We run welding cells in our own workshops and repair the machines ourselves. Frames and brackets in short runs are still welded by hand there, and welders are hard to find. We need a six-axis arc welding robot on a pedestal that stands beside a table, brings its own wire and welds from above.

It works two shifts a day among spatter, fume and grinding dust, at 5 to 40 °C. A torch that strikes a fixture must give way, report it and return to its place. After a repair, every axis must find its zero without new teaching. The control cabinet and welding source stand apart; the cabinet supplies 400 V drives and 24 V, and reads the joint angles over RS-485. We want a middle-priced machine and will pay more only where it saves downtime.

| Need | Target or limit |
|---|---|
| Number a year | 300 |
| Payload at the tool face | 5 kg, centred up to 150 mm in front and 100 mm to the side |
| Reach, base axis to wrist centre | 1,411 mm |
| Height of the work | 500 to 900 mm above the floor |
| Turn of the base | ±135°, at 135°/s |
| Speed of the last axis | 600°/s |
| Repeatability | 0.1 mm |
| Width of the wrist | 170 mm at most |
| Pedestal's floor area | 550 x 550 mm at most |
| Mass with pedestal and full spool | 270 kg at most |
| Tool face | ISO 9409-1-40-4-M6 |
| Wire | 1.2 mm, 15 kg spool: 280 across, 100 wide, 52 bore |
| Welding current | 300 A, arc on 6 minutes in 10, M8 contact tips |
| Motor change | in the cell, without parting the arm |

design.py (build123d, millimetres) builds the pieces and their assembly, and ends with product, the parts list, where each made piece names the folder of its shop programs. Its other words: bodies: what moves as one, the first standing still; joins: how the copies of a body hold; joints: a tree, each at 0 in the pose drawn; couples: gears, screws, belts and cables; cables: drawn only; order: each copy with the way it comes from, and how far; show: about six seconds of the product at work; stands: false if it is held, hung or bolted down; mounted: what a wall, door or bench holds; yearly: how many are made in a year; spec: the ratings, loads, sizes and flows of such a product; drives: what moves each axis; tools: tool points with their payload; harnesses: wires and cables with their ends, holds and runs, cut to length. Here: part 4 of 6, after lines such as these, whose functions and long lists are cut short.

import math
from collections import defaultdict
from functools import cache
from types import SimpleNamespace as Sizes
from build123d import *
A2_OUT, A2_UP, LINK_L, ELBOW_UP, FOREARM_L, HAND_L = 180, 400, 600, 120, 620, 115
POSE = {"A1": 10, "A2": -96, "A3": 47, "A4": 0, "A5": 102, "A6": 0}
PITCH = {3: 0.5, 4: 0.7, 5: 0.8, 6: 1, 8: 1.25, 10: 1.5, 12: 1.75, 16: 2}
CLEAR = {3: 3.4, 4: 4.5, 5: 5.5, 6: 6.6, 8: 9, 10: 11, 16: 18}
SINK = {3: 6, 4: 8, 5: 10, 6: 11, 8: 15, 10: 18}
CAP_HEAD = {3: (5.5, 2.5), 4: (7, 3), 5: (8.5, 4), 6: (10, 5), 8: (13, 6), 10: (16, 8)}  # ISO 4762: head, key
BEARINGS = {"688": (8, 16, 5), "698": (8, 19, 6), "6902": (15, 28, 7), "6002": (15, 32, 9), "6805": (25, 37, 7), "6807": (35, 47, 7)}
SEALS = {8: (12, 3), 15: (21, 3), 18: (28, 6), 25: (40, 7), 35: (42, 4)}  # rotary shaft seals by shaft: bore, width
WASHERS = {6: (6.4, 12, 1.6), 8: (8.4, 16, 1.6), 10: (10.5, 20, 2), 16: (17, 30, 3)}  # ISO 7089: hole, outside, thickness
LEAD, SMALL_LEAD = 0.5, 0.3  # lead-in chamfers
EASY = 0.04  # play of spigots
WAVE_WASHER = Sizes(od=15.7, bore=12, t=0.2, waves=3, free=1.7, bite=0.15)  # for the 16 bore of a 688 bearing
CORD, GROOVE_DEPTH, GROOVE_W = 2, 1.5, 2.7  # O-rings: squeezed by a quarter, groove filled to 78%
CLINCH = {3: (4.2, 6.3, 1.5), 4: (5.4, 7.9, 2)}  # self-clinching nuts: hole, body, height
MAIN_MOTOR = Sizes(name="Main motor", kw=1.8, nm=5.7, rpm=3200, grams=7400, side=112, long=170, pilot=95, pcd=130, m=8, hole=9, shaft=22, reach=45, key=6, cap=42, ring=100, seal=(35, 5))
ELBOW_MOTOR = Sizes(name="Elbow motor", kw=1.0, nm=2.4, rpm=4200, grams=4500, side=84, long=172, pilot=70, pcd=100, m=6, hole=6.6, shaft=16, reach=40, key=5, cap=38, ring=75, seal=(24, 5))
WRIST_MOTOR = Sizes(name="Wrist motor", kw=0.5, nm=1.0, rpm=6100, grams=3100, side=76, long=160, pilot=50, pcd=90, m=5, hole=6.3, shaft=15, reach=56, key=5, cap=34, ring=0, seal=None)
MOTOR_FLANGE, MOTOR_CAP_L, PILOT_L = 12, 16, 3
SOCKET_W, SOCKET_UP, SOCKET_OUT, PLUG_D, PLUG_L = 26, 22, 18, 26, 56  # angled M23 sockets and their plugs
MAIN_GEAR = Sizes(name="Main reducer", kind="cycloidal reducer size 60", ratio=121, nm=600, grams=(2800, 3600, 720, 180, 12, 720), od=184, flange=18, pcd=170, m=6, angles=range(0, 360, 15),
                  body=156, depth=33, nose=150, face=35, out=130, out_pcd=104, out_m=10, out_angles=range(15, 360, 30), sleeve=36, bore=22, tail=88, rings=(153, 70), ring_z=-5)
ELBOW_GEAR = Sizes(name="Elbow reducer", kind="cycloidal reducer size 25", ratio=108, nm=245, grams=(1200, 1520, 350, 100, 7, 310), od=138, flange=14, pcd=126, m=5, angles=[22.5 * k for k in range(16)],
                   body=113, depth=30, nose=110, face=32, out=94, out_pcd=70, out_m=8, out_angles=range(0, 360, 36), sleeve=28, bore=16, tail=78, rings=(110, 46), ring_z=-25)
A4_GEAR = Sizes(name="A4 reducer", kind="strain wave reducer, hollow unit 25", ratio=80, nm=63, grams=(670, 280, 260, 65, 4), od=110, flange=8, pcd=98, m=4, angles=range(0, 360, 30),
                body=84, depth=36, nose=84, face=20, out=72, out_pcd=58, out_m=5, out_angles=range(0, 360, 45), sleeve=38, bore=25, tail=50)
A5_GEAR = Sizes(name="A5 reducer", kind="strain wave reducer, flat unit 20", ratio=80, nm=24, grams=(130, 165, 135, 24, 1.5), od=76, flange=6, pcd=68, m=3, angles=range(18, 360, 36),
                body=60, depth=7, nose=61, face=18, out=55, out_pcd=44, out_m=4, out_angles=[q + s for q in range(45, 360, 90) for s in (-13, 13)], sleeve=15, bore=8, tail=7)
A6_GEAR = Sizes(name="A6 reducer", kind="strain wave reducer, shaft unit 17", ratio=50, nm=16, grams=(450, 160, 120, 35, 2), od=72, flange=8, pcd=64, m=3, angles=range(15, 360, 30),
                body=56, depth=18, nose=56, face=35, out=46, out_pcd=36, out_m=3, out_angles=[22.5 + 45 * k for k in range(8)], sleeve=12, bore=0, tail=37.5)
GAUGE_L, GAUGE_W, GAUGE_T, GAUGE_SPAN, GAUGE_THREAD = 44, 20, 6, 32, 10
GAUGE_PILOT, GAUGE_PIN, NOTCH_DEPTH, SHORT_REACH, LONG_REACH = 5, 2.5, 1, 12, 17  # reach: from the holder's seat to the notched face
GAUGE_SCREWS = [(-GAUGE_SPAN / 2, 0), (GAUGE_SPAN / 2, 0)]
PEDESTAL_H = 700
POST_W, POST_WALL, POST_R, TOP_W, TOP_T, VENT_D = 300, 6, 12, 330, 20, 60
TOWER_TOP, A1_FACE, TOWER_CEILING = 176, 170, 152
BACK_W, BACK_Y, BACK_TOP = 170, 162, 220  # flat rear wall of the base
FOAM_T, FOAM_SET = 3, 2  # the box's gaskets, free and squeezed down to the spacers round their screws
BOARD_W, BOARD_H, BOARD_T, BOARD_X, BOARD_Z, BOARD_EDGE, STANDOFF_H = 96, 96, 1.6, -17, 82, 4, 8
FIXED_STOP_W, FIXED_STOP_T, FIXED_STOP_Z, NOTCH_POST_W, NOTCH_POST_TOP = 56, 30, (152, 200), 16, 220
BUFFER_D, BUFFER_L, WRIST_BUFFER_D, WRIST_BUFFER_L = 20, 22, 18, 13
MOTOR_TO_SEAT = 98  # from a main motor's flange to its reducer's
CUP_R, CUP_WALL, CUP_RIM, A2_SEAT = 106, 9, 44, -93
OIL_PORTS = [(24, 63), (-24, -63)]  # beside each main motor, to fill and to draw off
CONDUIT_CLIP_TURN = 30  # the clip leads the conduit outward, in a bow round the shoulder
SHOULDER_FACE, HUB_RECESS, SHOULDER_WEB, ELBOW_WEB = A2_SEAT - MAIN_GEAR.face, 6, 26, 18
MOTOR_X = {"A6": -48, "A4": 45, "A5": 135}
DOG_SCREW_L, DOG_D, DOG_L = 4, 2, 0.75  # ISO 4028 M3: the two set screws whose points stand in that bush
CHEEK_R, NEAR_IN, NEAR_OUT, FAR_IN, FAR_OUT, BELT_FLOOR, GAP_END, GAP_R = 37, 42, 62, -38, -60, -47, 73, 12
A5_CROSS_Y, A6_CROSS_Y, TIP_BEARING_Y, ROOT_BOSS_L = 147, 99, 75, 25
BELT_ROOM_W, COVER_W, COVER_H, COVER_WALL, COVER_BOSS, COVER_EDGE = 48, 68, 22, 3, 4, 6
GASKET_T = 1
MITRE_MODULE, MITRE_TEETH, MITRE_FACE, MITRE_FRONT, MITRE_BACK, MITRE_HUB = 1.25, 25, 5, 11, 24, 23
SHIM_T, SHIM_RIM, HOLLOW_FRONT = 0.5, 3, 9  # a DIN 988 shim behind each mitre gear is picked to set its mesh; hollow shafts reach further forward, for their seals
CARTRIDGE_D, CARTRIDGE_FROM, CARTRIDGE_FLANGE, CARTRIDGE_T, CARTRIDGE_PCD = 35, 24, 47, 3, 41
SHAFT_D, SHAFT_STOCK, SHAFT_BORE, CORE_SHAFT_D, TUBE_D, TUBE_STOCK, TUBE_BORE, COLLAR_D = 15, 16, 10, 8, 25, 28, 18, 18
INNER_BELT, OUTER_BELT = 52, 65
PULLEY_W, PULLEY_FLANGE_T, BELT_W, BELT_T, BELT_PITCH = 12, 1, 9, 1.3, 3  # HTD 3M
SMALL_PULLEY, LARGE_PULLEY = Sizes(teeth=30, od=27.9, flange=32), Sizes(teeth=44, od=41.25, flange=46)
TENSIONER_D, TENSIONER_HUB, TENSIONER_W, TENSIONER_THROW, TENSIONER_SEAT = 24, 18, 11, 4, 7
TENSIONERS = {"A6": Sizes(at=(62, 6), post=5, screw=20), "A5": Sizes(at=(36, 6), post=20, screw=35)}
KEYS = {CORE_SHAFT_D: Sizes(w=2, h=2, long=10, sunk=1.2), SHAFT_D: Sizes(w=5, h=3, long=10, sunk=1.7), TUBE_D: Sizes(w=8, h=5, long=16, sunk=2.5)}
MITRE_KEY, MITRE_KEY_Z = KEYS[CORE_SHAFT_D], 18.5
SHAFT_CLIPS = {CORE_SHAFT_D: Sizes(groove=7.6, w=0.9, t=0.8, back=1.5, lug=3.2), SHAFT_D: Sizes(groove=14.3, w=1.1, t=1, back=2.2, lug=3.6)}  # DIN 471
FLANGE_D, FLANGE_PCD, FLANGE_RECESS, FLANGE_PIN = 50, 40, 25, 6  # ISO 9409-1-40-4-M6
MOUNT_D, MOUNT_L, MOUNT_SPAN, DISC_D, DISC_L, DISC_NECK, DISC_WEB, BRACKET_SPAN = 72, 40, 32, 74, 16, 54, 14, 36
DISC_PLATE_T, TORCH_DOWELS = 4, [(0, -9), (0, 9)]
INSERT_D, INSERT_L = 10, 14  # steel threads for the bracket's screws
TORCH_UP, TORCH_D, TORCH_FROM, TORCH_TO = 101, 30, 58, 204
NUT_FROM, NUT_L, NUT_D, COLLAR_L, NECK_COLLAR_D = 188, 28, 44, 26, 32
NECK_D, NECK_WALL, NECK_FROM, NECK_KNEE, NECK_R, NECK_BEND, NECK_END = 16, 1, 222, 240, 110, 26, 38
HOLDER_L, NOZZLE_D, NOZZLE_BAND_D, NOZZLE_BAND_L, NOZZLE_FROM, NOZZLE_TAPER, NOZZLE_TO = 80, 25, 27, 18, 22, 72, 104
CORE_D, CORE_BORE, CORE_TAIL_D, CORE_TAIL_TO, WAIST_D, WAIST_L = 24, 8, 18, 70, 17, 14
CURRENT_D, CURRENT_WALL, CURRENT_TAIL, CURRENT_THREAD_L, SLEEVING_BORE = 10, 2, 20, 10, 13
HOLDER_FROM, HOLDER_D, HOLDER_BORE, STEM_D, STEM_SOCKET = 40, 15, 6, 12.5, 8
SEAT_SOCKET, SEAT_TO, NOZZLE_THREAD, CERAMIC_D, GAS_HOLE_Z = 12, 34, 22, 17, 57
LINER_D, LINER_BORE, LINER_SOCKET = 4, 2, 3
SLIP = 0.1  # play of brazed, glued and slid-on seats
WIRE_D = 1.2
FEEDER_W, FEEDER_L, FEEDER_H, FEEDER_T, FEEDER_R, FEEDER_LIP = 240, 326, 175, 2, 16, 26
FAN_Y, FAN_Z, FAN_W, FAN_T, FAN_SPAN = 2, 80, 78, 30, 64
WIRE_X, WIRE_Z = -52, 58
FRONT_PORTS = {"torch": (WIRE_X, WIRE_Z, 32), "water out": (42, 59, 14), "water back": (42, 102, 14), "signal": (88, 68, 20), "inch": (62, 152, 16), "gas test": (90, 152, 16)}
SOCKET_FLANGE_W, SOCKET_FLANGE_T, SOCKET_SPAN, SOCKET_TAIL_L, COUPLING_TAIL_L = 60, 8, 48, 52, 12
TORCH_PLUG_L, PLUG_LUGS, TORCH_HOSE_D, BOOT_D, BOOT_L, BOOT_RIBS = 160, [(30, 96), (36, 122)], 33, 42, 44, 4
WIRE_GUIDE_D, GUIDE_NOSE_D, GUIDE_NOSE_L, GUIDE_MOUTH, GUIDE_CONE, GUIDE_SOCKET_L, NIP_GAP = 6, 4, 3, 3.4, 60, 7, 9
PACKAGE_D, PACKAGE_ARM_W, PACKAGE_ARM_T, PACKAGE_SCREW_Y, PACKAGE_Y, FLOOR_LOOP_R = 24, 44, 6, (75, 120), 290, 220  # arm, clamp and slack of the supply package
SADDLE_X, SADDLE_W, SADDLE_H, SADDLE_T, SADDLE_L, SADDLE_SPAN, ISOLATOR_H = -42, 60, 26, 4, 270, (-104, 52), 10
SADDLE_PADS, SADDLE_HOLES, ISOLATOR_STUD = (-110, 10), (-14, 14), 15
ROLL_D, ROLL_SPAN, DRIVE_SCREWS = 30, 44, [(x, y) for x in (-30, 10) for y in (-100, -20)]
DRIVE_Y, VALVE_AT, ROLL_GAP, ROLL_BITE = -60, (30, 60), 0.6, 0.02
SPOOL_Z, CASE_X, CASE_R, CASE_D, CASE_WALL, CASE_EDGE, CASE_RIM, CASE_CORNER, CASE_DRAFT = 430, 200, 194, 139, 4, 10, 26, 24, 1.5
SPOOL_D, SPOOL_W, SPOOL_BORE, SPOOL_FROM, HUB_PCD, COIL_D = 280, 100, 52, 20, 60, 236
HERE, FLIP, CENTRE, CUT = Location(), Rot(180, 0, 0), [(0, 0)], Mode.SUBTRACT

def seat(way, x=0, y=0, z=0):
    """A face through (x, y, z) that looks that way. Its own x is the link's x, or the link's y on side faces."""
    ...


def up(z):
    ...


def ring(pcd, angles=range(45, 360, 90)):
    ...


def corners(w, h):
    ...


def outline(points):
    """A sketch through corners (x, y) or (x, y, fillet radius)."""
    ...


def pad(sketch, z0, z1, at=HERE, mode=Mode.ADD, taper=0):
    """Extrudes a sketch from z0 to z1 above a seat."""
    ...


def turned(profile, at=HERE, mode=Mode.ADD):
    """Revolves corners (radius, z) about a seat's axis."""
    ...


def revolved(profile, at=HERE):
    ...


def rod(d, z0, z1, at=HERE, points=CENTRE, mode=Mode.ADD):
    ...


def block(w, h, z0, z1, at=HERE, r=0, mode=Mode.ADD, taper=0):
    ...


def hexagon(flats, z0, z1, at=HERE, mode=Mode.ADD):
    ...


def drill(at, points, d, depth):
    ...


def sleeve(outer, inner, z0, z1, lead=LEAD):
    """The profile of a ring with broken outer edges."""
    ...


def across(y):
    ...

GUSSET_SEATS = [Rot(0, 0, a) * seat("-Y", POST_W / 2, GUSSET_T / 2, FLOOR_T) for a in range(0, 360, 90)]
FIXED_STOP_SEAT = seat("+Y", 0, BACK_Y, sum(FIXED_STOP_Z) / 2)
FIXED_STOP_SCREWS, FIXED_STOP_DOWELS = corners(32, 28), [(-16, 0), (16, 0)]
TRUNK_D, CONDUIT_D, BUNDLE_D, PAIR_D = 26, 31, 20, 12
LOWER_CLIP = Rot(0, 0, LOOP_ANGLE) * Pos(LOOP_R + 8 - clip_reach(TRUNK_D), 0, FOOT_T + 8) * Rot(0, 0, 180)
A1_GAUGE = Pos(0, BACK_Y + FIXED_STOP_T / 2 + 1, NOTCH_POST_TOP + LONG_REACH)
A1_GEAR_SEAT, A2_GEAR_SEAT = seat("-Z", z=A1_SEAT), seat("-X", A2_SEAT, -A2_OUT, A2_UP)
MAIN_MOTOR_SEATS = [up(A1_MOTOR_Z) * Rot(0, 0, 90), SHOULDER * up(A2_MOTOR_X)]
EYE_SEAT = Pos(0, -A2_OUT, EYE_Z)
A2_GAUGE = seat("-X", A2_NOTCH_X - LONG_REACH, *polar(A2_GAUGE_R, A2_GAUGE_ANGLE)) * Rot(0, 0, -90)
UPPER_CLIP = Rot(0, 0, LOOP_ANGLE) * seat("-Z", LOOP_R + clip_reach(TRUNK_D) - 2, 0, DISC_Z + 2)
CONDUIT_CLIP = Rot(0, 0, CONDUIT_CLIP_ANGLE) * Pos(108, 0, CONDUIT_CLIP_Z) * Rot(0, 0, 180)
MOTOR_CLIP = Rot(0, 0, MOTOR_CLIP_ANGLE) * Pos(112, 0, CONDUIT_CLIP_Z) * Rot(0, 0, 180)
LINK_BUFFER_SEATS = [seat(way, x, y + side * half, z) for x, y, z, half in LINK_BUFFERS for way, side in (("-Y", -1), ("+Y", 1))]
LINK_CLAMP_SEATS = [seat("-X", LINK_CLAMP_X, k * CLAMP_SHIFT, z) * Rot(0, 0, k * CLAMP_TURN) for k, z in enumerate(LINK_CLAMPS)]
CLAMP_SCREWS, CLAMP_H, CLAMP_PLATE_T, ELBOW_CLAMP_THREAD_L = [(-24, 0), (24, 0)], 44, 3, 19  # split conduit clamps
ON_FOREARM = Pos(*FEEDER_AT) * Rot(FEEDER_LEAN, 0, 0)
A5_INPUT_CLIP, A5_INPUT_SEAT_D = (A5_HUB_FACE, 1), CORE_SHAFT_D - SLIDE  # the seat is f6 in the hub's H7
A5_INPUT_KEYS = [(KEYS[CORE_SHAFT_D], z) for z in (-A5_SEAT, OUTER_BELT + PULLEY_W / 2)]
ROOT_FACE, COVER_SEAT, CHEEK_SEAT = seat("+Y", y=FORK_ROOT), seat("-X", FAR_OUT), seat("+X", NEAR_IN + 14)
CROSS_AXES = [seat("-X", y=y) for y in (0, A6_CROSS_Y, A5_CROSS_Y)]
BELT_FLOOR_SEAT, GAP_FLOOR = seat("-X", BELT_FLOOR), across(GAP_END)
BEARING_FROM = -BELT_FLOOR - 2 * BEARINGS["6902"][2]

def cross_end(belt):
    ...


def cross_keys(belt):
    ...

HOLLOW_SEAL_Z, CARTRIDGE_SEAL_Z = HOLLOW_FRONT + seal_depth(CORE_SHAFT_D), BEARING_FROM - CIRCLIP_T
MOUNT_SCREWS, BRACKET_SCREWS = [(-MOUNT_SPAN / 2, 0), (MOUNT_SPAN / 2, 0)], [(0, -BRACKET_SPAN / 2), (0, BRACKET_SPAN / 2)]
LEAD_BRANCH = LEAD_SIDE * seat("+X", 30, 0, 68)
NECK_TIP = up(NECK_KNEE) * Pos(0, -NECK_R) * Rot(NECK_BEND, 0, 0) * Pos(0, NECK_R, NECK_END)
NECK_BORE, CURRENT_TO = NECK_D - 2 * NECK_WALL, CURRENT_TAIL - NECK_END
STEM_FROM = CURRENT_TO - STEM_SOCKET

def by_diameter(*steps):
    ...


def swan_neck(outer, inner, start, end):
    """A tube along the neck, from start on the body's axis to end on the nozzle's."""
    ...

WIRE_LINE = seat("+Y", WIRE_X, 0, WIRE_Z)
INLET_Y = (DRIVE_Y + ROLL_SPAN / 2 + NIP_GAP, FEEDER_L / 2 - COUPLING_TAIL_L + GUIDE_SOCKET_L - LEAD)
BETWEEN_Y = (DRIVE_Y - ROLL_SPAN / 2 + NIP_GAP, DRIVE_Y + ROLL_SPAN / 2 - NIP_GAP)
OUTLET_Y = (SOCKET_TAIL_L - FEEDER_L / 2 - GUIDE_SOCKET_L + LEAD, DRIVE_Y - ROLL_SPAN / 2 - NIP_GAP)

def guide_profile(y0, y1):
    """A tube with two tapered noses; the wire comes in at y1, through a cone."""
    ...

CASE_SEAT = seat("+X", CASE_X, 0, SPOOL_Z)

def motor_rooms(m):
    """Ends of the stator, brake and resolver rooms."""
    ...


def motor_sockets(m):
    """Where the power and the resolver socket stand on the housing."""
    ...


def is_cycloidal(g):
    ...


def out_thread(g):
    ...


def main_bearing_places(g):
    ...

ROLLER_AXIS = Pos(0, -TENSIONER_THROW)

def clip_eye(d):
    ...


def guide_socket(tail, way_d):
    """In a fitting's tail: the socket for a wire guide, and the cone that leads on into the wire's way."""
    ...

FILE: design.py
# Round fittings as (radius, height) above the wall that they sit in; plugs stand on their socket's wall too.
FITTINGS = {
    "Data socket": [(0, -12), (10, -12), (10, 0), (14, 0), (14, 5), (11.5, 5), (11.5, 22), (9.5, 22), (9.5, 10), (0, 10)],
    "Torch socket": [*guide_socket(SOCKET_TAIL_L, LINER_BORE), (6, -SOCKET_TAIL_L), (6, -34), (12, -34), (12, -13), (16, -13), (16, 0), (20, 0), (20, 22), (1, 22)],
    "Torch plug": [(20, 8), (27, 8), (27, 34), (23, 38), (23, 70), (25, 72), (25, 104), (21, 108), (21, 120), (24, 124), (24, 150), (19, TORCH_PLUG_L), (1, TORCH_PLUG_L), (1, 23), (20, 23)],
    "Hose coupling": [(2.5, -20), (4, -20), (4, -9), (7, -9), (7, 0), (12, 0), (12, 10), (7, 10), (7, 22), (8, 22), (8, 30), (6, 32), (2.5, 32)],
    "Signal socket": [(0, -12), (10, -12), (10, 0), (15, 0), (15, 4), (11, 4), (11, 14), (0, 14)],
    "Signal plug": [(11, 4), (15, 4), (15, 18), (13.5, 19), (12, 46), (8, 52), (10, 53), (10, 60), (0, 60), (0, 15), (11, 15)],
    "Push button": [(0, -24), (7, -24), (7, -10), (8, -10), (8, 0), (11, 0), (11, 4), (8.5, 5), (8.5, 8), (0, 8)],
    "Blanking cap": [(0, -10), (8, -10), (8, 0), (13, 0), (13, 6), (12, 7), (12, 32, 3), (0, 32)],
    "Wire coupling": [*guide_socket(COUPLING_TAIL_L, 3), (10, -COUPLING_TAIL_L), (10, 0), (14, 0), (14, 8), (11, 8), (11, 30), (1.5, 30)],
    "Current plug": [(0, -22), (7, -22), (7, -10), (10, -10), (10, 0), (20, 0), (20, 14), (17, 16), (14, 56), (10, 60), (0, 60)],
}


def make_fitting(name):
    return revolved(FITTINGS[name])


def make_torch_socket():
    with BuildPart() as socket:
        block(SOCKET_FLANGE_W, SOCKET_FLANGE_W, 0, SOCKET_FLANGE_T, r=6)
        drill(up(SOCKET_FLANGE_T), corners(SOCKET_SPAN, SOCKET_SPAN), CLEAR[4], SOCKET_FLANGE_T)
        drill(up(SOCKET_FLANGE_T), CENTRE, FRONT_PORTS["torch"][2], SOCKET_FLANGE_T)
        turned(FITTINGS["Torch socket"])
    return socket.part


def make_torch_plug():
    with BuildPart() as plug:
        turned(FITTINGS["Torch plug"])
        for x, z in PLUG_LUGS:  # lugs of the screws that close its shell
            lug = seat("-Y", x, -6, z)
            block(26, 12, -12, 0, lug * Pos(-7, 0), r=6)
            rod(CAP_HEAD[3][0], 0, 1.5, lug)
            hexagon(CAP_HEAD[3][1], 0, 1.5, lug, CUT)
    return plug.part


def make_hose_boot():
    """Keeps the torch hose from kinking at its plug."""
    pitch = BOOT_L / BOOT_RIBS
    ribs = [(BOOT_D / 2 - k / 2 - dr, (k + share) * pitch) for k in range(BOOT_RIBS) for dr, share in ((2, 0), (0, 0.3), (0, 0.7))]
    return revolved([(TORCH_HOSE_D / 2, 0), *ribs, (TORCH_HOSE_D / 2 + 1, BOOT_L), (TORCH_HOSE_D / 2, BOOT_L)])


# ================================================================ bought: welding equipment
def make_collision_mount():
    r = MOUNT_D / 2
    with BuildPart() as mount:
        turned([(0, -4), (FLANGE_RECESS / 2 - LEAD, -4), ((FLANGE_RECESS - EASY) / 2, -3.5), ((FLANGE_RECESS - EASY) / 2, 0), (r - 5, 0), (r, 6), (r, 13), (r - 1, 13), (r - 1, 15), (r, 15),
                (r, MOUNT_L), (0, MOUNT_L)])
        drill(up(MOUNT_L), ring(FLANGE_PCD), CLEAR[6], MOUNT_L)
        drill(up(MOUNT_L), ring(FLANGE_PCD), SINK[6], MOUNT_L - 10)
        drill(up(MOUNT_L), MOUNT_SCREWS, 6, 16)
        drill(up(MOUNT_L), TORCH_DOWELS, 4, 6)
        turned(sleeve(FLANGE_PIN - EASY, 0, -6, 1), Pos(0, FLANGE_PCD / 2))
    return mount.part


LINER_FROM, LINER_TO = TORCH_FROM - 8, HOLDER_L - 9 + LINER_SOCKET


def make_hose_sleeve():
    """The hose's end: its ferrule, the ways of wire and gas, the inching button, and the branch where the control cores come out."""
    ribs = [(r, TORCH_FROM + 19 - 6 * k - dz) for k in range(5) for r, dz in ((21, 0), (21, 3), (19, 3), (19, 6))]
    hollow = by_diameter((LINER_BORE, ribs[-1][1]), (LINER_BORE, LINER_FROM), (LINER_D + SLIP, LINER_FROM), (LINER_D + SLIP, LINER_FROM + LINER_SOCKET), (CORE_BORE, TORCH_FROM - 3),
                         (CORE_BORE, TORCH_FROM), (CORE_TAIL_D, TORCH_FROM), (CORE_TAIL_D, CORE_TAIL_TO), (TORCH_D, CORE_TAIL_TO), (TORCH_D, ribs[0][1]))
    with BuildPart() as end:
        turned(hollow + ribs)
        rod(3, ribs[-1][1], TORCH_FROM, points=ring(9), mode=CUT)
        rod(10, -12, 0, LEAD_BRANCH)
        rod(8, -12, -6, Rot(0, 0, 75) * LEAD_BRANCH * Pos(0, 4))
    return end.part


def make_neck_liner():
    return swan_neck(LINER_D, LINER_BORE, LINER_FROM, LINER_TO)


def make_neck_sleeving():
    """Lines the jacket, between the bush and the ceramic."""
    return swan_neck(NECK_BORE - SLIP, SLEEVING_BORE, NECK_FROM, NOZZLE_FROM)


def make_nozzle_insulator():
    return revolved(by_diameter((STEM_D + SLIP, NOZZLE_FROM + SLIP), (CERAMIC_D - SLIP, NOZZLE_FROM + SLIP), (CERAMIC_D - SLIP, SEAT_TO), (NOZZLE_THREAD - 1.6, SEAT_TO),
                                (NOZZLE_THREAD - 1.6, HOLDER_FROM - LEAD), (STEM_D + SLIP, HOLDER_FROM - LEAD)))


def make_air_elbow():
    outlet = Rot(0, 0, 20) * seat("+X", z=26)
    with BuildPart() as elbow:
        turned(by_diameter((0, -8), (5, -8), (5, 0), (9, 0), (9, 15), (10.6, 15), (10.6, 26), (0, 26)))
        turned(sleeve(12, 0, -6, 14, lead=1), outlet)
        drill(outlet * up(14), CENTRE, 6, 12)
    return elbow.part


def make_contact_tip():
    """The liner butts in its socket, and a cone leads the wire on."""
    floor, hole = LINER_TO - HOLDER_L, WIRE_D + 0.1
    return revolved(by_diameter((hole, floor + 2), (LINER_BORE + 0.6, floor), (LINER_D + SLIP, floor), (LINER_D + SLIP, -8), (LINER_D + 2, -9), (8, -9), (8, 0), (10, 0), (10, 14), (5, 21), (hole, 21)))


ROLL_AXES = [seat("-X", WIRE_X, DRIVE_Y + y, WIRE_Z + z) for y, z in corners(ROLL_SPAN, ROLL_D + ROLL_GAP)]
FEED_AXIS = seat("-X", WIRE_X, DRIVE_Y, WIRE_Z - 27)
FEED_PINION_D, DRIVE_FOOT = 19, (FEEDER_T + ISOLATOR_H, FEEDER_T + ISOLATOR_H + 8)
GUIDE_SCREW_L = 5
OUTLET_LUG, MIDDLE_LUG, INLET_LUG = [seat("-X", WIRE_X - WIRE_GUIDE_D / 2 - GUIDE_SCREW_L, DRIVE_Y + k * ROLL_SPAN, WIRE_Z) for k in (-1, 0, 1)]


def make_wire_drive():
    with BuildPart() as drive:
        block(84, 100, *DRIVE_FOOT, Pos(WIRE_X + 30, DRIVE_Y), r=4)
        block(10, 100, DRIVE_FOOT[1], WIRE_Z + 44, Pos(WIRE_X + 12, DRIVE_Y))
        for side in (1, -1):  # pressure levers with their spring screws
            block(14, 46, WIRE_Z + 32, WIRE_Z + 42, Pos(WIRE_X, DRIVE_Y + side * 25))
            rod(13, WIRE_Z + 42, WIRE_Z + 76, points=[(WIRE_X, DRIVE_Y + side * 40)])
        rod(42, -124, -17, FEED_AXIS)  # gearmotor
        rod(8.2, -40, 0, FEED_AXIS, mode=CUT)
        for axis in ROLL_AXES:
            turned([(0, -8), (5, -8), (5, 6.2), (7, 6.2), (7, 9), (0, 9)], axis)
        rod(6, *DRIVE_FOOT, points=DRIVE_SCREWS, mode=CUT)
        for at in (OUTLET_LUG, MIDDLE_LUG, INLET_LUG):
            block(10, 14, -16, 0, at, r=2)
        rod(GUIDE_NOSE_D, *BETWEEN_Y, WIRE_LINE, mode=CUT)
        turned(guide_profile(*BETWEEN_Y), WIRE_LINE)  # the guide between the rolls comes with the drive
        for at, ends in ((OUTLET_LUG, OUTLET_Y), (INLET_LUG, INLET_Y)):
            rod(WIRE_GUIDE_D + SLIP, *ends, WIRE_LINE, mode=CUT)
            drill(at, CENTRE, 4, GUIDE_SCREW_L + 2)
    return drive.part


def make_feed_pinion():
    return revolved([(0, -39), (4, -39), (4, -6), (FEED_PINION_D / 2, -6), (FEED_PINION_D / 2, -1), (0, -1)])


def make_feed_roll():
    """The flanks of its vee bite into the wire before the rims of two rolls meet."""
    r, depth = ROLL_D / 2, (WIRE_D / 2 - ROLL_BITE) * math.sqrt(2) - ROLL_GAP / 2
    return revolved([(5.05, -6), (r, -6), (r, -depth), (r - depth, 0), (r, depth), (r, 6), (5.05, 6)])


def make_gas_valve():
    with BuildPart() as valve:
        block(28, 30, 0, 36, r=2)
        rod(28, 36, 66)
        rod(8, -28, 28, across(0), [(0, 28)])
        drill(FLIP, [(-9, 0), (9, 0)], 4, 8)
    return valve.part

def make_feeder_fan():
    with BuildPart() as fan:
        block(FAN_W, FAN_W, 0, FAN_T, r=5)
        rod(62, 0, FAN_T, mode=CUT)
        rod(28, 4, FAN_T)
        block(29, 29, FAN_T - 3, FAN_T)
        for angle in range(0, 360, 90):
            block(3, 32, FAN_T - 3, FAN_T, Rot(0, 0, angle) * Pos(13, 15))
        for d in (40, 51):  # finger guard
            turned(sleeve(d + 2, d - 2, FAN_T - 2, FAN_T, lead=0.3))
        for k in range(7):
            block(16, 17, -0.6, 0.6, Rot(0, 0, k * 360 / 7) * Pos(21, 0, 15) * Rot(40, 0, 0))
        drill(FLIP, corners(FAN_SPAN, FAN_SPAN), 4, 10)
    return fan.part


SPOOL_TO = SPOOL_FROM + SPOOL_W


def make_spool_spindle():
    with BuildPart() as spindle:
        turned([(0, CASE_WALL), (38, CASE_WALL), (38, 13), (10, 13), (10, SPOOL_TO), (16, SPOOL_TO), (16, SPOOL_TO + 6), (0, SPOOL_TO + 6)])
        drill(up(13), ring(HUB_PCD), 6, 13)
    return spindle.part


def make_spool_hub():
    r = SPOOL_BORE / 2 - 0.2
    return revolved([(10.05, 13), (22, 13), (22, 15), (55, 15), (55, SPOOL_FROM), (r, SPOOL_FROM), (r, SPOOL_TO - 2), (24, SPOOL_TO - 2), (24, SPOOL_TO + 20), (18, SPOOL_TO + 20),
                     (18, SPOOL_TO), (10.05, SPOOL_TO)])


def make_spool_nut():
    with BuildPart() as nut:
        turned([(24, 0), (33, 0), (33, 14), (39, 16), (39, 40), (35, 40), (30, 22), (24, 22)])
        rod(9, 14, 40, points=ring(83, range(0, 360, 24)), mode=CUT)
        for angle in range(12, 360, 24):
            pad(outline([(25, 22), (31, 22), (35.5, 39), (33.5, 39)]), -0.75, 0.75, Rot(0, 0, angle) * across(0))
    return nut.part


def make_wire_spool():
    r = SPOOL_D / 2
    half = [(SPOOL_BORE / 2, 0), (34, 0), (34, 20), (70, 20), (70, 0), (76, 0), (76, 3), (r - 3, 3), (r - 3, 0), (r, 0), (r, 6), (76, 6)]
    with BuildPart() as spool:
        turned(half + [(x, SPOOL_W - z) for x, z in half[::-1]])
        with Locations(up(2), up(SPOOL_W - 2)), PolarLocations(r / 2 + 36.5, 24):
            Box(r - 76, 2, 4)
    return spool.part


def make_wire_coil():
    return revolved(sleeve(COIL_D, 152, 6, SPOOL_W - 6))


# ================================================================ frames of the links in the pose
BASE = up(PEDESTAL_H)
COLUMN = BASE * Rot(0, 0, -POSE["A1"])
LINK = COLUMN * Pos(0, -A2_OUT, A2_UP) * Rot(POSE["A2"] + 90, 0, 0)
FOREARM = LINK * up(LINK_L) * Rot(POSE["A3"] - 90, 0, 0)
WRIST = FOREARM * Pos(0, -FOREARM_L, ELBOW_UP)
FORK = WRIST * Rot(0, POSE["A4"], 0)
HAND = FORK * Rot(POSE["A5"], 0, 0)
FLANGE = HAND * across(-HAND_L) * Rot(0, 0, -POSE["A6"])
TORCH, FEEDER, SPOOL, BOX = FLANGE * Pos(0, TORCH_UP), FOREARM * ON_FOREARM, COLUMN * CASE_SEAT, BASE * Pos(0, BACK_Y + FOAM_SET)
SHAFTS = FOREARM * seat("+Y", z=ELBOW_UP)


def point(at, x=0, y=0, z=0):
    return [round(v, 4) for v in (at * Pos(x, y, z)).position]


def way(at, x=0, y=0, z=1):
    return [round(v, 7) for v in (at * Pos(x, y, z)).position - at.position]


# ================================================================ list of pieces
ORANGE, BLACK, GREY = "#e06a12 paint", "black paint", "#55595c paint"
A356, AL, SHEET_AL, S235, DC01, C45 = "aluminium A356", "aluminium 6061-T6", "aluminium 5052-H32", "mild steel S235", "steel DC01", "steel C45"
MADE = [
    (S235, GREY, ["Pedestal foot", "Pedestal tube", "Pedestal gusset", "Pedestal top"]),
    (A356, ORANGE, ["Base", "Column", "Link arm", "Forearm", "Fork", "Swivel housing"]),  # heat treated to T6 by the foundry
    (AL, ORANGE, ["Elbow flange", "Motor plate", "Gear housing", "Root ring", "Belt cover", "Bearing cap"]),
    (SHEET_AL, BLACK, ["Belt hatch", "Feeder saddle", "Socket brace"]),
    (DC01, BLACK, ["Shroud half", "Shroud strap", "Connector box", "Box frame", "Box cover"]),
    ("foam", "black rubber", ["Box gasket", "Harness gasket"]),
    ("card", "#d8c080 card", ["Cover gasket"]),
    (S235, BLACK, ["Fixed stop", "Stop block", "Elbow stop", "Package arm"]),
    (S235, "zinc steel", ["Spool stand", "Gauge holder"]),
    (S235, ORANGE, ["Painted gauge holder"]),
    (C45, "bright steel", ["A4 drive tube", "A5 drive tube", "A6 drive shaft", "A5 input shaft", "Short cross shaft", "Long cross shaft", "Hollow cross shaft", "Short spacer",
                           "Long spacer", "Bearing cartridge", "Tool flange"]),
    (DC01, "zinc steel", ["Pulley flange"]),
    ("sintered bronze", "bronze", ["Guide bush"]),
    (AL, "aluminium", ["A4 pulley", "Disc plate", "Torch bracket", "Torch clamp"]),
    ("phenolic laminate", "black plastic", ["Insulating disc", "Body sleeve", "Collar bush", "Torch key"]),
    ("stainless steel 304", "#8d8880 steel", ["Torch nut"]),
    ("PA12", "black plastic", ["Torch handle"]),
    ("brass C360", "brass", ["Torch body", "Neck plug", "Inlet guide", "Outlet guide"]),
    ("brass C360", "chrome", ["Neck collar", "Nozzle seat"]),
    ("copper", "chrome", ["Torch neck", "Gas nozzle"]),
    ("copper", "copper", ["Current tube", "Tip holder"]),
    (SHEET_AL, "#15191e paint", ["Feeder shell", "Feeder front", "Feeder rear", "Feeder lid"]),
    ("HDPE", "#262c35 plastic", ["Spool case"]),
    ("acrylic", "clear", ["Spool lid"]),
    ("FR4", "green plastic", ["Resolver board"]),
]
PIECES = {name: {"folder": name.lower().replace(" ", "_"), "material": material, "finish": finish} for material, finish, names in MADE for name in names}


def bought(name, what, finish, material=None, grams=None, threads=None, **more):
    given = {"material": material, "grams": grams, "threads": threads}
    PIECES[name] = {"bought": what, "finish": finish, **{k: v for k, v in given.items() if v}, **more}


def thread(d, z0, z1, at=HERE, points=CENTRE, male=False, pitch=None):
    return [{"male": male, "d": d, "pitch": pitch or PITCH[d], "from": point(at, x, y, z0), "to": point(at, x, y, z1)} for x, y in points]


for m in (MAIN_MOTOR, ELBOW_MOTOR, WRIST_MOTOR):
    unit = f"AC servomotor {m.side} square, 400 V, {m.kw} kW, {m.nm} N m, {m.rpm} rpm at most, with resolver, 24 V brake and PTC thermal protector"
    if m.seal:
        unit += ", keyed shaft h6, oil-tight flange with FKM shaft seal"
        bought(f"{m.name} seal", unit, "black rubber", "rubber FKM")
    for part, finish, material, share in (("housing", "#17181a paint", "aluminium", 0.23), ("end cap", "#17181a paint", "aluminium", 0.06), ("stator", "copper", "steel", 0.32),
                                          ("rotor", "bright steel", "steel", 0.22), ("brake", "grey steel", "steel", 0.1), ("resolver", "copper", "steel", 0.03),
                                          ("bearing", "bright steel", "bearing steel", 0.02)):
        bought(f"{m.name} {part}", unit, finish, material, round(share * m.grams))
    PIECES[f"{m.name} housing"]["threads"] = [t for at in motor_sockets(m) for t in thread(16, 0, -6, at, pitch=1.5)]
for g in (MAIN_GEAR, ELBOW_GEAR, A4_GEAR, A5_GEAR, A6_GEAR):
    unit = f"{g.kind}, input on its own bearings, {g.ratio} to 1, {g.nm} N m"
    finishes = {"case": ORANGE, "output": "bright steel", "input": "bright steel", "bearing": "grey steel", "seal": "black rubber", "disc": "grey steel"}
    for (part, finish), grams in zip(finishes.items(), g.grams):
        bought(f"{g.name} {part}", unit, finish, "rubber NBR" if part == "seal" else "bearing steel", grams)
    PIECES[f"{g.name} output"]["threads"] = thread(g.out_m, g.face, g.face - out_thread(g), points=ring(g.out_pcd, g.out_angles))
for name in BEARINGS:
    for part in ("inner", "outer"):
        bought(f"Bearing {name} {part}", "thin section bearing 35 x 47 x 7, radial, 6807" if name == "6807" else f"BEARING {name}", "bright steel")
for d in (CORE_SHAFT_D, SHAFT_D):
    bought(f"Mitre gear {d}", f"mitre gear module {MITRE_MODULE}, {MITRE_TEETH} teeth, face {MITRE_FACE}, hardened, bore {d}, keyway {MITRE_KEY.w} and set screw", "grey steel", "hardened steel", 28)
    bought(f"Mitre shim {d}", f"shim ring {d} x {d + 2 * SHIM_RIM} x {SHIM_T}, steel, DIN 988", "bright steel", "steel")
for d, size in SHAFT_CLIPS.items():
    bought(f"Shaft circlip {d}", f"shaft circlip DIN 471 {d} x {size.t}, groove {size.groove} x {size.w}", "blackened steel", "spring steel", flexible=True)
for d, (outer, width) in SEALS.items():
    bought(f"Shaft seal {d}", f"rotary shaft seal {d} x {outer} x {width}, fkm", "black rubber", "rubber FKM")
for name, d, size, flanges, grams in (("Pulley 8", CORE_SHAFT_D, SMALL_PULLEY, "two flanges", 15), ("Pulley 15", SHAFT_D, SMALL_PULLEY, "two flanges", 15),
                                      ("Large pulley", SHAFT_D, LARGE_PULLEY, "two flanges", 38), ("Open pulley", SHAFT_D, SMALL_PULLEY, "one flange", 13),
                                      ("Plain pulley 8", CORE_SHAFT_D, SMALL_PULLEY, "no flange", 14), ("Plain pulley 15", SHAFT_D, SMALL_PULLEY, "no flange", 12)):
    bought(name, f"timing pulley HTD 3M, {size.teeth} teeth, {BELT_W} mm belt, {flanges}, bore {d}, keyway {KEYS[d].w} and set screw, no hub", "aluminium", "aluminium 6061", grams)
BELTS = {"A4 motor belt": (MOTOR_X["A4"], LARGE_PULLEY), "A5 motor belt": (MOTOR_X["A5"], SMALL_PULLEY), "A6 motor belt": (-MOTOR_X["A6"], SMALL_PULLEY),
         "A5 wrist belt": (A5_CROSS_Y, SMALL_PULLEY), "A6 wrist belt": (A6_CROSS_Y, SMALL_PULLEY)}
for name, (span, size) in BELTS.items():
    bought(name, f"timing belt round-tooth 3 mm, {BELT_W} wide, endless, {2 * span + size.teeth * BELT_PITCH:g} long", "black rubber", "rubber", 6, flexible=True)
for size in KEYS.values():
    bought(f"Key {size.w}", f"feather key, round ends, {size.w} wide, {size.h} high, {size.long} long", "bright steel", C45)
for m in WASHERS:  # hardened, 300 HV
    bought({6: "Disc washer", 16: "Foot washer"}.get(m, f"Washer M{m}"), f"ISO7089 M{m}", "zinc steel")
for name, reach, finish in (("Gauge cartridge", SHORT_REACH, "bright steel"), ("Long gauge cartridge", LONG_REACH, "bright steel"), ("Painted gauge cartridge", LONG_REACH, ORANGE)):
    bought(name, f"mastering gauge cartridge M10 x 1 with sealed sprung pin, reach {reach}, and cap", finish, "steel", 18, thread(GAUGE_THREAD, 0, GAUGE_T, male=True, pitch=1))
for d in (TRUNK_D, CONDUIT_D, BUNDLE_D, PAIR_D):
    bought(f"Cable clip {d}", f"cushioned loop clamp for a {d} mm harness, with M6 foot", "black rubber", "steel", 18)
for d in (14, 16, 20, 32):
    bought(f"Nut M{d}", f"panel nut M{d} x 1.5", "brass", "brass", threads=thread(d, 0, 4, pitch=1.5))
for d in (5, 8):
    bought(f"Lock washer M{d}", f"serrated lock washer DIN 6798 A for M{d}", "zinc steel", "spring steel")
for d in CLINCH:
    bought(f"Clinch nut M{d}", f"CLINCH M{d}", "zinc steel")
for part in ("hub", "roller"):
    bought(f"Tensioner {part}", f"eccentric tensioner with toothed roller {TENSIONER_D} on needles, for {BELT_W} mm HTD 3M", "bright steel", "steel", 16)


def wall_thread(d, length=9):
    return thread(d, 0, -length, male=True, pitch=1.5)


bought("Circlip", "bore circlip DIN 472 28 x 1.2, groove 29.4 x 1.3", "blackened steel", "spring steel", 1.8, flexible=True)
bought("Foot bolt", "ISO4017 M16x40", "zinc steel")
bought("Earth bolt", "ISO4017 M8x25", "zinc steel")
bought("Short earth bolt", "ISO4017 M8x16", "zinc steel")
bought("Earth screw", "ISO4017 M5x12", "zinc steel")
bought("Nut M8", "ISO4032 M8", "zinc steel")
bought("Disc insert", f"screw-in steel thread insert for M6, outside M{INSERT_D}, {INSERT_L} long", "zinc steel", "steel", 5, thread(INSERT_D, 0, -INSERT_L, male=True) + thread(6, 0, -INSERT_L))
bought("Shim ring", "shim ring 15 x 21 x 1, steel, DIN 988", "bright steel", "steel")
bought("Wave washer", "wave washer for ball bearings, {od} x {bore} x {t}, {waves} waves, free height {free}".format(**vars(WAVE_WASHER)), "blackened steel", "spring steel", flexible=True)
bought("Lock nut", "ISO7040 M6", "zinc steel")
bought("Lid insert", "INSERT M4x4", "brass")
bought("Dog point screw", f"set screw with dog point, ISO 4028, M3 x {DOG_SCREW_L}", "black steel", "steel", threads=thread(3, 0, DOG_L - DOG_SCREW_L, male=True))
bought("Set screw", f"ISO4026 M4x{GUIDE_SCREW_L}", "black steel")
bought("Standoff", f"STANDOFF M3x{STANDOFF_H}", "zinc steel")
bought("Lifting eye", "eye bolt DIN580 M12, 340 kg, steel C15E, zinc-plated", "zinc steel", "forged steel C15E", 163, thread(12, 0, -20.5, male=True))
bought("Buffer", "polyurethane stop buffer 20 x 22 with M6 stud", "white plastic", "polyurethane", 12, thread(6, 0, -10, male=True))
# The studs of the wrist buffers close two holes into the fork's gear room.
bought("Wrist buffer", f"polyurethane stop buffer {WRIST_BUFFER_D} x {WRIST_BUFFER_L} with M6 stud, thread coated with sealant", "black plastic", "polyurethane", 7, thread(6, 0, -10, male=True))
bought("Isolator", "insulating spacer 20 x 10, M6 male and female", "black plastic", "PA6-GF30", 9, thread(6, 0, ISOLATOR_STUD, male=True) + thread(6, -ISOLATOR_H, -3))
bought("Oil plug", "screw plug DIN908 M8x1, steel, hexagon socket 4, thread coated with sealant", ORANGE, "steel", 5, thread(8, 0, -8, male=True, pitch=1))
bought("Sealing cap", "sealing cap 14, NBR", "black rubber", "rubber NBR", 2)
bought("Clamp half", f"conduit clamp shell {CONDUIT_D}, polyamide", "black plastic", "PA6", 26)
bought("Package clamp half", f"conduit clamp shell {PACKAGE_D}, polyamide", "black plastic", "PA6", 30)
bought("Clamp plate", "cover plate of the conduit clamp", "zinc steel", "steel", 38)
bought("Motor socket", "M23 angled swivel socket, 630 V, 20 A", "#17181a paint", "zinc", 70,
       thread(16, 0, -5, male=True, pitch=1.5) + thread(23, SOCKET_OUT, SOCKET_OUT + 10, seat("+X", z=SOCKET_UP), male=True, pitch=1))
bought("Motor plug", "M23 cable plug with screen clamp, 630 V, 20 A", "nickel", "brass", 95, thread(23, 0, 12, pitch=1))
bought("Power socket", "heavy-duty panel socket size 16 B with screen frame, 40 poles and PE, 500 V, 16 A", "aluminium", "aluminium", 260)
bought("Data socket", "M23 panel socket, 12 poles, 60 V, 7 A", "nickel", "brass", 45, wall_thread(20))
bought("Torch socket", "central torch socket in an insulating flange, 500 A", "black plastic", "brass", 260, wall_thread(32, 12) + thread(40, 8, 22, male=True, pitch=2))
bought("Torch plug", "central plug of the torch hose, 500 A, with a branch for the hose's control cores", "black plastic", "PA6", 380, thread(40, 8, 23, pitch=2))
for name, finish in (("Blue coupling", "#2440b0 plastic"), ("Red coupling", "#a82020 plastic"), ("Gas coupling", "brass")):
    bought(name, f"quick coupling DN 5 with bulkhead thread, {name.split()[0].lower()}", finish, "brass", 45, wall_thread(14))
bought("Signal socket", "round panel socket, 12 poles, 60 V, 10 A", "nickel", "brass", 30, wall_thread(20) + thread(22, 4, 14, male=True, pitch=1))
bought("Signal plug", "round cable plug, 12 poles, 60 V, 10 A", "black plastic", "PA6", 45, thread(22, 4, 15, pitch=1))
bought("Push button", "panel push button 16, 24 V, 1 A", "#5fc48a plastic", "PA6", 14, wall_thread(16))
bought("Blanking cap", "blanking cap for a 16 mm panel hole", "black plastic", "PA6", 12, wall_thread(16))
bought("Hose boot", f"ribbed bend guard for a {TORCH_HOSE_D} mm torch hose", "black rubber", "rubber", 20)
bought("Wire coupling", "quick coupling for a wire guide", "black plastic", "PA6", 20, wall_thread(20))
bought("Current plug", "insulated welding current bulkhead with cable boot, 500 A", "black rubber", "brass", 210, wall_thread(20))
bought("Collision mount", "magnetic collision mount with 24 V switch, ISO 9409-1-40", "aluminium", "aluminium", 520, thread(6, MOUNT_L, MOUNT_L - 16, points=MOUNT_SCREWS))
bought("Air elbow", "push-in swivel elbow 6, with M5 brass stud", "black plastic", "POM", 6, thread(5, 0, -8, male=True, pitch=-0.8))
bought("Neck liner", f"coiled steel neck liner {LINER_BORE} x {LINER_D}, for 1.2 mm wire", "bright steel", "spring steel", 20, flexible=True)
bought("Neck sleeving", f"glass braid insulating sleeving, bore {SLEEVING_BORE}, 1 kV, 450 C", "white plastic", "glass fibre", 4, flexible=True)
bought("Nozzle insulator", "ceramic nozzle insulator for a 300 A torch", "white plastic", "ceramic", 8)
bought("Hose sleeve", "ribbed end of the torch hose, with current ferrule, inching button and a branch for the hose's control cores", "#3a3535 plastic", "rubber", 45)
bought("Contact tip", "contact tip M8 x 30 for 1.2 mm wire, CuCrZr", "copper", "copper", 14, thread(8, 0, -9, male=True))
WIRE_DRIVE = "four-roll wire drive with sprung pressure levers and planetary gearbox motor 24 V 90 W, 4 N m"
bought("Wire drive", WIRE_DRIVE, "aluminium", "aluminium", 1900,
       thread(6, *DRIVE_FOOT, points=DRIVE_SCREWS) + thread(4, 0, -GUIDE_SCREW_L, INLET_LUG) + thread(4, 0, -GUIDE_SCREW_L, OUTLET_LUG))
bought("Feed pinion", WIRE_DRIVE, "bright steel", "hardened steel", 25)
bought("Feed roll", WIRE_DRIVE, "bright steel", "hardened steel", 58)
bought("Gas valve", "solenoid gas valve 2/2, 24 V 6 W", "brass", "brass", 190, thread(4, 0, 8, points=[(-9, 0), (9, 0)]))
bought("Feeder fan", "fan 24 V 2 W in its hood", "black plastic", "PBT", 110, thread(4, 0, 10, points=corners(FAN_SPAN, FAN_SPAN)))
SPOOL_HUB = "spool hub with friction brake and nut, for 52 bore"
bought("Spool spindle", SPOOL_HUB, "zinc steel", "steel", 600, thread(6, CASE_WALL, 13, points=ring(HUB_PCD)))
bought("Spool hub", SPOOL_HUB, "black plastic", "PA6", 230, thread(48, SPOOL_TO - 2, SPOOL_TO + 20, male=True, pitch=3))
bought("Spool nut", "spool nut M48 x 3", "black plastic", "PA6", 60, thread(48, 0, 22, pitch=3))
bought("Wire spool", "spool 280 with 15 kg of 1.2 mm welding wire", "white plastic", "PS", 700)
bought("Wire coil", "spool 280 with 15 kg of 1.2 mm welding wire", "copper", "steel", 15000)
PIECES["Body sleeve"]["threads"] = thread(TORCH_D, TORCH_TO - LEAD, NUT_FROM - 1, male=True, pitch=1.5)
PIECES["Torch nut"]["threads"] = thread(TORCH_D, NUT_FROM, TORCH_TO, pitch=1.5)
PIECES["Current tube"]["threads"] = thread(CURRENT_D, CURRENT_TO, CURRENT_TO - CURRENT_THREAD_L, NECK_TIP, male=True, pitch=1)
PIECES["Tip holder"]["threads"] = thread(CURRENT_D, STEM_FROM, CURRENT_TO, pitch=1)
PIECES["Nozzle seat"]["threads"] = thread(NOZZLE_THREAD, SEAT_TO, NOZZLE_FROM + 2, male=True, pitch=1)
PIECES["Gas nozzle"]["threads"] = thread(NOZZLE_THREAD, NOZZLE_FROM + 3, SEAT_TO + 2, pitch=1)

# ================================================================ copies, in the order of assembly
PLACES, BODIES, JOINS = defaultdict(list), defaultdict(list), []


def copy(piece, body, at, joined=None, how="press"):
    PLACES[piece].append(at)
    name = f"{piece}-{len(PLACES[piece])}"
    BODIES[body].append(name)
    if joined:
        JOINS.append([name, joined, how])
    return name


def put(names, at=None, travel=40):
    """A step of the assembly: the copies come in against the seat's axis."""
    return {"put": [names] if isinstance(names, str) else names, **({"from": way(at), "travel": travel} if at else {})}


def fit(piece, body, at, travel=40, joined=None, how="press"):
    return put(copy(piece, body, at, joined, how), at, travel)


def group(name, steps, at, travel):
    return [{"group": name, "steps": steps}, put("@" + name, at, travel)]


# Cap screws are of class 10.9 or better; all screws and set screws go in with medium threadlocker, but for those in plastics and for earths.
SCREW_KINDS = {"Screw": ("ISO4762", "black steel"), "Painted screw": ("ISO4762", ORANGE), "Bright screw": ("ISO4762", "zinc steel"), "Button screw": ("ISO7380", "zinc steel"),
               "Black button screw": ("ISO7380", "black steel")}


def screws(m, length, body, at, points=CENTRE, kind="Screw", travel=0):
    piece, (standard, finish) = f"{kind} M{m}x{length}", SCREW_KINDS[kind]
    bought(piece, f"{standard} M{m}x{length}", finish)
    return put([copy(piece, body, at * Pos(x, y)) for x, y in points], at, travel or length + 5)


def clinch_nuts(m, body, at, points, sheet, out):
    """Pressed in from the sheet's inner face; out: the way by which they get there."""
    return {"put": [copy(f"Clinch nut M{m}", body, at * Pos(x, y), sheet) for x, y in points], "path": [way(at, z=8), out]}


def spacers(m, length, body, at, points=CENTRE, travel=25):
    bought(f"Spacer M{m}x{length}", f"aluminium round spacer M{m} x {length}, plain, outside {2 * m}", "aluminium", "aluminium 6061")
    return put([copy(f"Spacer M{m}x{length}", body, at * Pos(x, y)) for x, y in points], at, travel)


def dowels(d, length, body, at, points, tight_in, hard=False):
    bought(f"Dowel {d}x{length}", f"hardened dowel pin {d} m6 x {length}, steel, ISO 8734" if hard else f"ISO2338 {d}x{length}", "bright steel", "hardened steel" if hard else None)
    return put([copy(f"Dowel {d}x{length}", body, at * Pos(x, y), tight_in) for x, y in points], at, 30)


def output_screws(g, length, body, at, travel):
    """The screws of a main axis's output, on washers that spread their load over the casting."""
    points = ring(g.out_pcd, g.out_angles)
    return [put([copy(f"Washer M{g.out_m}", body, at * Pos(x, y)) for x, y in points], at, travel), screws(g.out_m, length, body, at * up(WASHERS[g.out_m][2]), points, travel=travel)]


def o_ring(inner, body, at, cord=CORD):
    bought(f"O-ring {inner}x{cord}", f"ORING {inner}x{cord}", "black rubber", "rubber NBR")
    return copy(f"O-ring {inner}x{cord}", body, at)


def face_ring(inner, body, face):
    return put(o_ring(inner, body, face * up(CORD / 2 - GROOVE_DEPTH)), face, 50)


def bearing(name, at, inner_body, outer_body, shaft=None, housing=None):
    """A ring whose shaft or housing is left out is a sliding fit there."""
    return [copy(f"Bearing {name} inner", inner_body, at, shaft), copy(f"Bearing {name} outer", outer_body, at, housing)]


def seal(d, body, back, housing, side, travel=20):
    """A shaft seal with its back on a seat; it is pressed in from the seat's side (1) or from behind it (-1). Shafts pass its lip with their grooves and key seats sleeved."""
    return put(copy(f"Shaft seal {d}", body, back, housing), back if side > 0 else back * FLIP, travel)


def key(d, body, axis, place, shaft, out=0):
    """A key goes in from the side; out: how far along the shaft it first has to come."""
    size, z = place
    at = axis * seat("+X", d / 2, 0, z)
    name = copy(f"Key {size.w}", body, at, shaft)
    return {"put": [name], "path": [way(at, z=5), way(axis, z=out)]} if out else put(name, at, 5)


def reducer(g, axis, case_body, case_at, out_body, out_at, in_body):
    parts = [copy(f"{g.name} case", case_body, case_at), copy(f"{g.name} output", out_body, out_at), copy(f"{g.name} input", in_body, case_at)]
    GEARS[axis] = Sizes(case=parts[0], output=parts[1], input=parts[2], ratio=g.ratio)
    parts += [copy(f"{g.name} bearing", case_body, case_at * up(z)) for z in main_bearing_places(g)] + [copy(f"{g.name} seal", case_body, case_at)]
    if is_cycloidal(g):
        parts += [copy(f"{g.name} disc", out_body, out_at * up(15 - g.depth + 12 * k) * Rot(0, 0, 180 * k)) for k in (0, 1)]
    return parts


def motor(m, axis, body, at, phase=0):
    parts = [copy(f"{m.name} {part}", body, at) for part in ("housing", "end cap", "stator", "brake", "resolver")]
    if m.seal:
        parts.append(copy(f"{m.name} seal", body, at * up(PILOT_L - m.seal[1])))
    parts += [copy(f"{m.name} bearing", body, at * up(z)) for z in (-4, motor_rooms(m)[1] - 1)] + [copy(f"{m.name} rotor", f"{axis} rotor", at * Rot(0, 0, phase))]
    MOTORS[axis] = Sizes(size=m, at=at, body=body, housing=parts[0], rotor=parts[-1], plugs=[])
    return parts


def sealed_reducer(g, axis, case_body, case_at, out_body, out_at, travel):
    """A cycloidal reducer with the O-rings that shut its oil room at the case and at the output."""
    bench = [put(reducer(g, axis, case_body, case_at, out_body, out_at, f"{axis} rotor")), {"put": [o_ring(g.rings[0], case_body, case_at * up(g.ring_z))], "in_place": "opened"},
             face_ring(g.rings[1], out_body, out_at * up(g.face))]
    return group(f"{axis} gear", bench, case_at, travel)


def sealed_motor(m, axis, body, at, phase, travel):
    """Its shaft slides into the reducer's input and drives it by the key alone, so that the motor comes out with the arm whole."""
    bench = [put(motor(m, axis, body, at, phase)), face_ring(m.ring, body, at)]
    return group(f"{axis} motor", bench, at * FLIP, travel)


def motor_fixings(axis, swivels):
    """The four screws, and the two sockets with their plugs, each swivelled by its angle."""
    unit = MOTORS[axis]
    m = unit.size
    steps = [screws(m.m, {5: 20, 6: 25, 8: 25}[m.m], unit.body, unit.at * FLIP * up(MOTOR_FLANGE), ring(m.pcd), "Bright screw", m.long + 30)]
    for place, swivel in zip(motor_sockets(m), swivels):
        at = unit.at * place * Rot(0, 0, swivel)
        outlet = at * seat("+X", SOCKET_OUT, 0, SOCKET_UP)
        socket, plug = copy("Motor socket", unit.body, at), copy("Motor plug", unit.body, outlet)
        steps += [put(socket, at, 6), put(plug, outlet, 12)]
        unit.plugs.append({"on": socket, "drawn": plug, "at": point(outlet, z=PLUG_L), "out": way(outlet)})
    return steps


def gauge(body, at, cartridge="Long gauge cartridge"):
    """The cartridge's pilot locates the holder, whose screws are then tightened."""
    holder, screw = ("Painted gauge holder", "Painted screw") if PIECES[cartridge]["finish"] == ORANGE else ("Gauge holder", "Bright screw")
    return [fit(holder, body, at, 12), fit(cartridge, body, at, 25), screws(4, 12, body, at * up(GAUGE_T), GAUGE_SCREWS, screw)]


def clip(hold, d, body, at):
    HOLDS[hold] = {"by": copy(f"Cable clip {d}", body, at), "at": point(at * clip_eye(d)), "along": way(at, 0, 1, 0)}
    return [put(HOLDS[hold]["by"], at, 10), screws(6, 12, body, at * up(2))]


def clamp(hold, body, at, shell="Clamp half"):
    lower, upper = copy(shell, body, at), copy(shell, body, at * up(CLAMP_H) * FLIP)
    HOLDS[hold] = {"by": lower, "at": point(at, z=CLAMP_H / 2), "along": way(at, 0, 1, 0)}
    return [put(lower, at), put(upper, at), fit("Clamp plate", body, at * up(CLAMP_H)), screws(6, 60, body, at * up(CLAMP_H + CLAMP_PLATE_T), CLAMP_SCREWS)]


def panel_fitting(piece, d, body, at, wall, out=None):
    """A fitting and its nut; out: the way by which the nut gets behind the wall."""
    fitting, nut = fit(piece, body, at, 60), fit(f"Nut M{d}", body, at * FLIP * up(wall), 55 if d > 30 else 24)
    return [fitting, {"put": nut["put"], "path": [way(at, z=-45), out]} if out else nut]


GEARS, MOTORS, HOLDS, MITRES, PULLEYS = {}, {}, {}, {}, defaultdict(list)


# Mitre gears, pulleys and the input of the A4 reducer are a light press fit on k5 seats, and are driven by their keys; warmed, the hubs slide on by hand.
def mitre(d, body, axis, shaft):
    steps = [put(copy(f"Mitre shim {d}", body, axis * up(MITRE_BACK)), axis * FLIP, 60), key(d, body, axis, (MITRE_KEY, MITRE_KEY_Z), shaft)]
    MITRES[body] = copy(f"Mitre gear {d}", body, axis, shaft)
    return steps + [put(MITRES[body], axis * FLIP, 60)]


def pulley(piece, body, at, shaft, belt, travel=20):
    step = fit(piece, body, at, travel, shaft)
    PULLEYS[belt] += step["put"]
    return step


def belt(name, body, at):
    return {"put": [copy(name, body, at)], "in_place": "wound"}


def tensioner_seat(axis):
    return FORK * BELT_FLOOR_SEAT * Pos(*TENSIONERS[axis].at, TENSIONERS[axis].post)


def tensioner(axis):
    unit, at = TENSIONERS[axis], tensioner_seat(axis)
    return [spacers(4, unit.post, "fork", at * up(-unit.post)), put([copy("Tensioner hub", "fork", at), copy("Tensioner roller", f"{axis} tensioner", at * ROLLER_AXIS)], at),
            screws(4, unit.screw, "fork", at * up(TENSIONER_SEAT))]


def pedestal_steps():
    steps = [put(copy("Pedestal foot", "base", HERE)), fit("Pedestal tube", "base", HERE, 40, "Pedestal foot-1", "weld")]  # MAG fillet welds
    gussets = [copy("Pedestal gusset", "base", at, "Pedestal tube-1", "weld") for at in GUSSET_SEATS]
    JOINS.extend([gusset, "Pedestal foot-1", "weld"] for gusset in gussets)
    return steps + [put(gussets, HERE), fit("Pedestal top", "base", up(PEDESTAL_H - TOP_T), 40, "Pedestal tube-1", "weld")]


def main_motor_steps(axis, case, motor_face, turn):
    """The oil plugs beside a main motor, then the motor."""
    at = case * up(-MOTOR_TO_SEAT) * Rot(0, 0, turn)
    return [*[fit("Oil plug", "column", COLUMN * motor_face * Pos(x, y), 50) for x, y in OIL_PORTS],
            *sealed_motor(MAIN_MOTOR, axis, "column", at, turn, 200), *motor_fixings(axis, (turn, turn))]

def carousel_steps():
    """Each motor slides into its reducer before the next link goes on."""
    g, case = MAIN_GEAR, COLUMN * A1_GEAR_SEAT
    steps = [put(copy("Column", "column", COLUMN)), *sealed_reducer(g, "A1", "column", case, "base", BASE * A1_GEAR_SEAT, 100),
             screws(6, 30, "column", case * up(g.flange), ring(g.pcd, g.angles), "Painted screw"), *clip("upper", TRUNK_D, "column", COLUMN * UPPER_CLIP),
             *main_motor_steps("A1", case, MAIN_MOTOR_SEATS[0], 0),
             *group("base frame", [put(copy("Base", "base", BASE)), *clip("lower", TRUNK_D, "base", BASE * LOWER_CLIP)], FLIP, 80),
             *output_screws(g, 35, "base", BASE * seat("-Z", z=TOWER_CEILING), 190)]
    case = COLUMN * A2_GEAR_SEAT
    steps += [*sealed_reducer(g, "A2", "column", case, "link", LINK * seat("-X", A2_SEAT), 140), screws(6, 30, "column", case * up(g.flange), ring(g.pcd, g.angles), "Painted screw"),
              *main_motor_steps("A2", case, MAIN_MOTOR_SEATS[1], 180)]
    steps += [fit("Lifting eye", "column", COLUMN * EYE_SEAT * Rot(0, 0, 110)), dowels(8, 24, "base", BASE * FIXED_STOP_SEAT * up(-14), FIXED_STOP_DOWELS, "Base-1", hard=True),
              fit("Fixed stop", "base", BASE * FIXED_STOP_SEAT), screws(8, 35, "base", BASE * FIXED_STOP_SEAT * up(FIXED_STOP_T - 10), FIXED_STOP_SCREWS),
              *gauge("column", COLUMN * A1_GAUGE), *clip("column", CONDUIT_D, "column", COLUMN * CONDUIT_CLIP * Rot(0, 0, -CONDUIT_CLIP_TURN)),
              *clip("shoulder", PAIR_D, "column", COLUMN * MOTOR_CLIP)]
    return steps


def link_steps():
    hub = LINK * seat("-X", SHOULDER_FACE - SHOULDER_WEB)
    bench = [put(copy("Link arm", "link", LINK)), *[fit("Buffer", "link", LINK * at, 15) for at in LINK_BUFFER_SEATS],
             *clamp("link low", "link", LINK * LINK_CLAMP_SEATS[0]), *clamp("link high", "link", LINK * LINK_CLAMP_SEATS[1]), *gauge("link", LINK * A2_GAUGE)]
    return [*group("link arm", bench, hub, 60), *output_screws(MAIN_GEAR, 45, "link", hub, 110)]


COVER = FORK * COVER_SEAT * up(GASKET_T)
COVER_BEARING = COVER * up(COVER_H - COVER_WALL)


def a5_input_steps():
    """The shaft goes through the hollow cross shaft on the bench, where an anvil backs it while its pulley and bearing are pressed on.

    It is drawn back as the cartridge goes into the fork, then turned until its key slides into the reducer's hub.
    """
    spin, body = HAND * seat("-X"), "A5 input"
    shaft = copy("A5 input shaft", body, spin)
    bench = [put(shaft), shaft_circlip(CORE_SHAFT_D, body, shaft, *A5_INPUT_CLIP, spin), key(CORE_SHAFT_D, body, spin, A5_INPUT_KEYS[0], shaft)]
    return [*group(body, bench, spin * FLIP, 110), key(CORE_SHAFT_D, body, spin, A5_INPUT_KEYS[1], shaft),
            pulley("Plain pulley 8", body, spin * up(OUTER_BELT), shaft, "A5 wrist belt", 30), put(bearing("688", COVER_BEARING, body, "fork", shaft), COVER)]


def cartridge_steps(body, at, spin, length, plane, belt_name):
    """A cross shaft with its mitre gear, seal and two bearings in their cartridge, then its spacer and pulley. The hollow shaft also seals on the A5 input shaft."""
    hollow, inward = body == "A6 hollow", at * FLIP
    shell, shaft = copy("Bearing cartridge", "fork", at), copy(f"{'Hollow' if hollow else length} cross shaft", body, spin)
    nose = [seal(CORE_SHAFT_D, body, spin * up(HOLLOW_SEAL_Z) * FLIP, shaft, 1)] if hollow else []
    bench = [put(shell), *[put(bearing("6902", at * up(BEARING_FROM + z), body, "fork", shaft, shell), inward, 25) for z in (BEARINGS["6902"][2], 0)],
             put(copy("Circlip", "fork", at * up(BEARING_FROM)), inward, 12), seal(COLLAR_D, "fork", at * up(CARTRIDGE_SEAL_Z) * FLIP, shell, 1),
             *group(f"{body} gear", [put(shaft), *nose, *mitre(SHAFT_D, body, spin, shaft)], inward, 60)]
    fixing = screws(3, 8, "fork", at * up(CARTRIDGE_T - BELT_FLOOR), ring(CARTRIDGE_PCD), "Button screw", 25)
    drive = [fit(f"{length} spacer", body, spin), key(SHAFT_D, body, spin, cross_keys(plane)[1], shaft, 35),
             pulley("Plain pulley 15" if hollow else "Open pulley", body, spin * up(plane), shaft, belt_name, 35)]
    if hollow:
        return [*group(f"{body} cartridge", [*bench, *drive, *a5_input_steps()], at, 110), fixing]
    return [*group(f"{body} cartridge", bench, at, 80), fixing, *drive]


def wrist_belt(axis, spin, plane):
    """The belt slides onto both its pulleys from the side, and comes off the same way; then the driving pulley gets its outer flange."""
    end = spin * up(cross_end(plane))
    return [fit(f"{axis} wrist belt", "fork", FORK * CROSS_AXES[0] * up(plane)), fit("Pulley flange", f"{axis} cross", end),
            screws(4, 8, f"{axis} cross", end * up(PULLEY_FLANGE_T), kind="Button screw"), *tensioner(axis)]
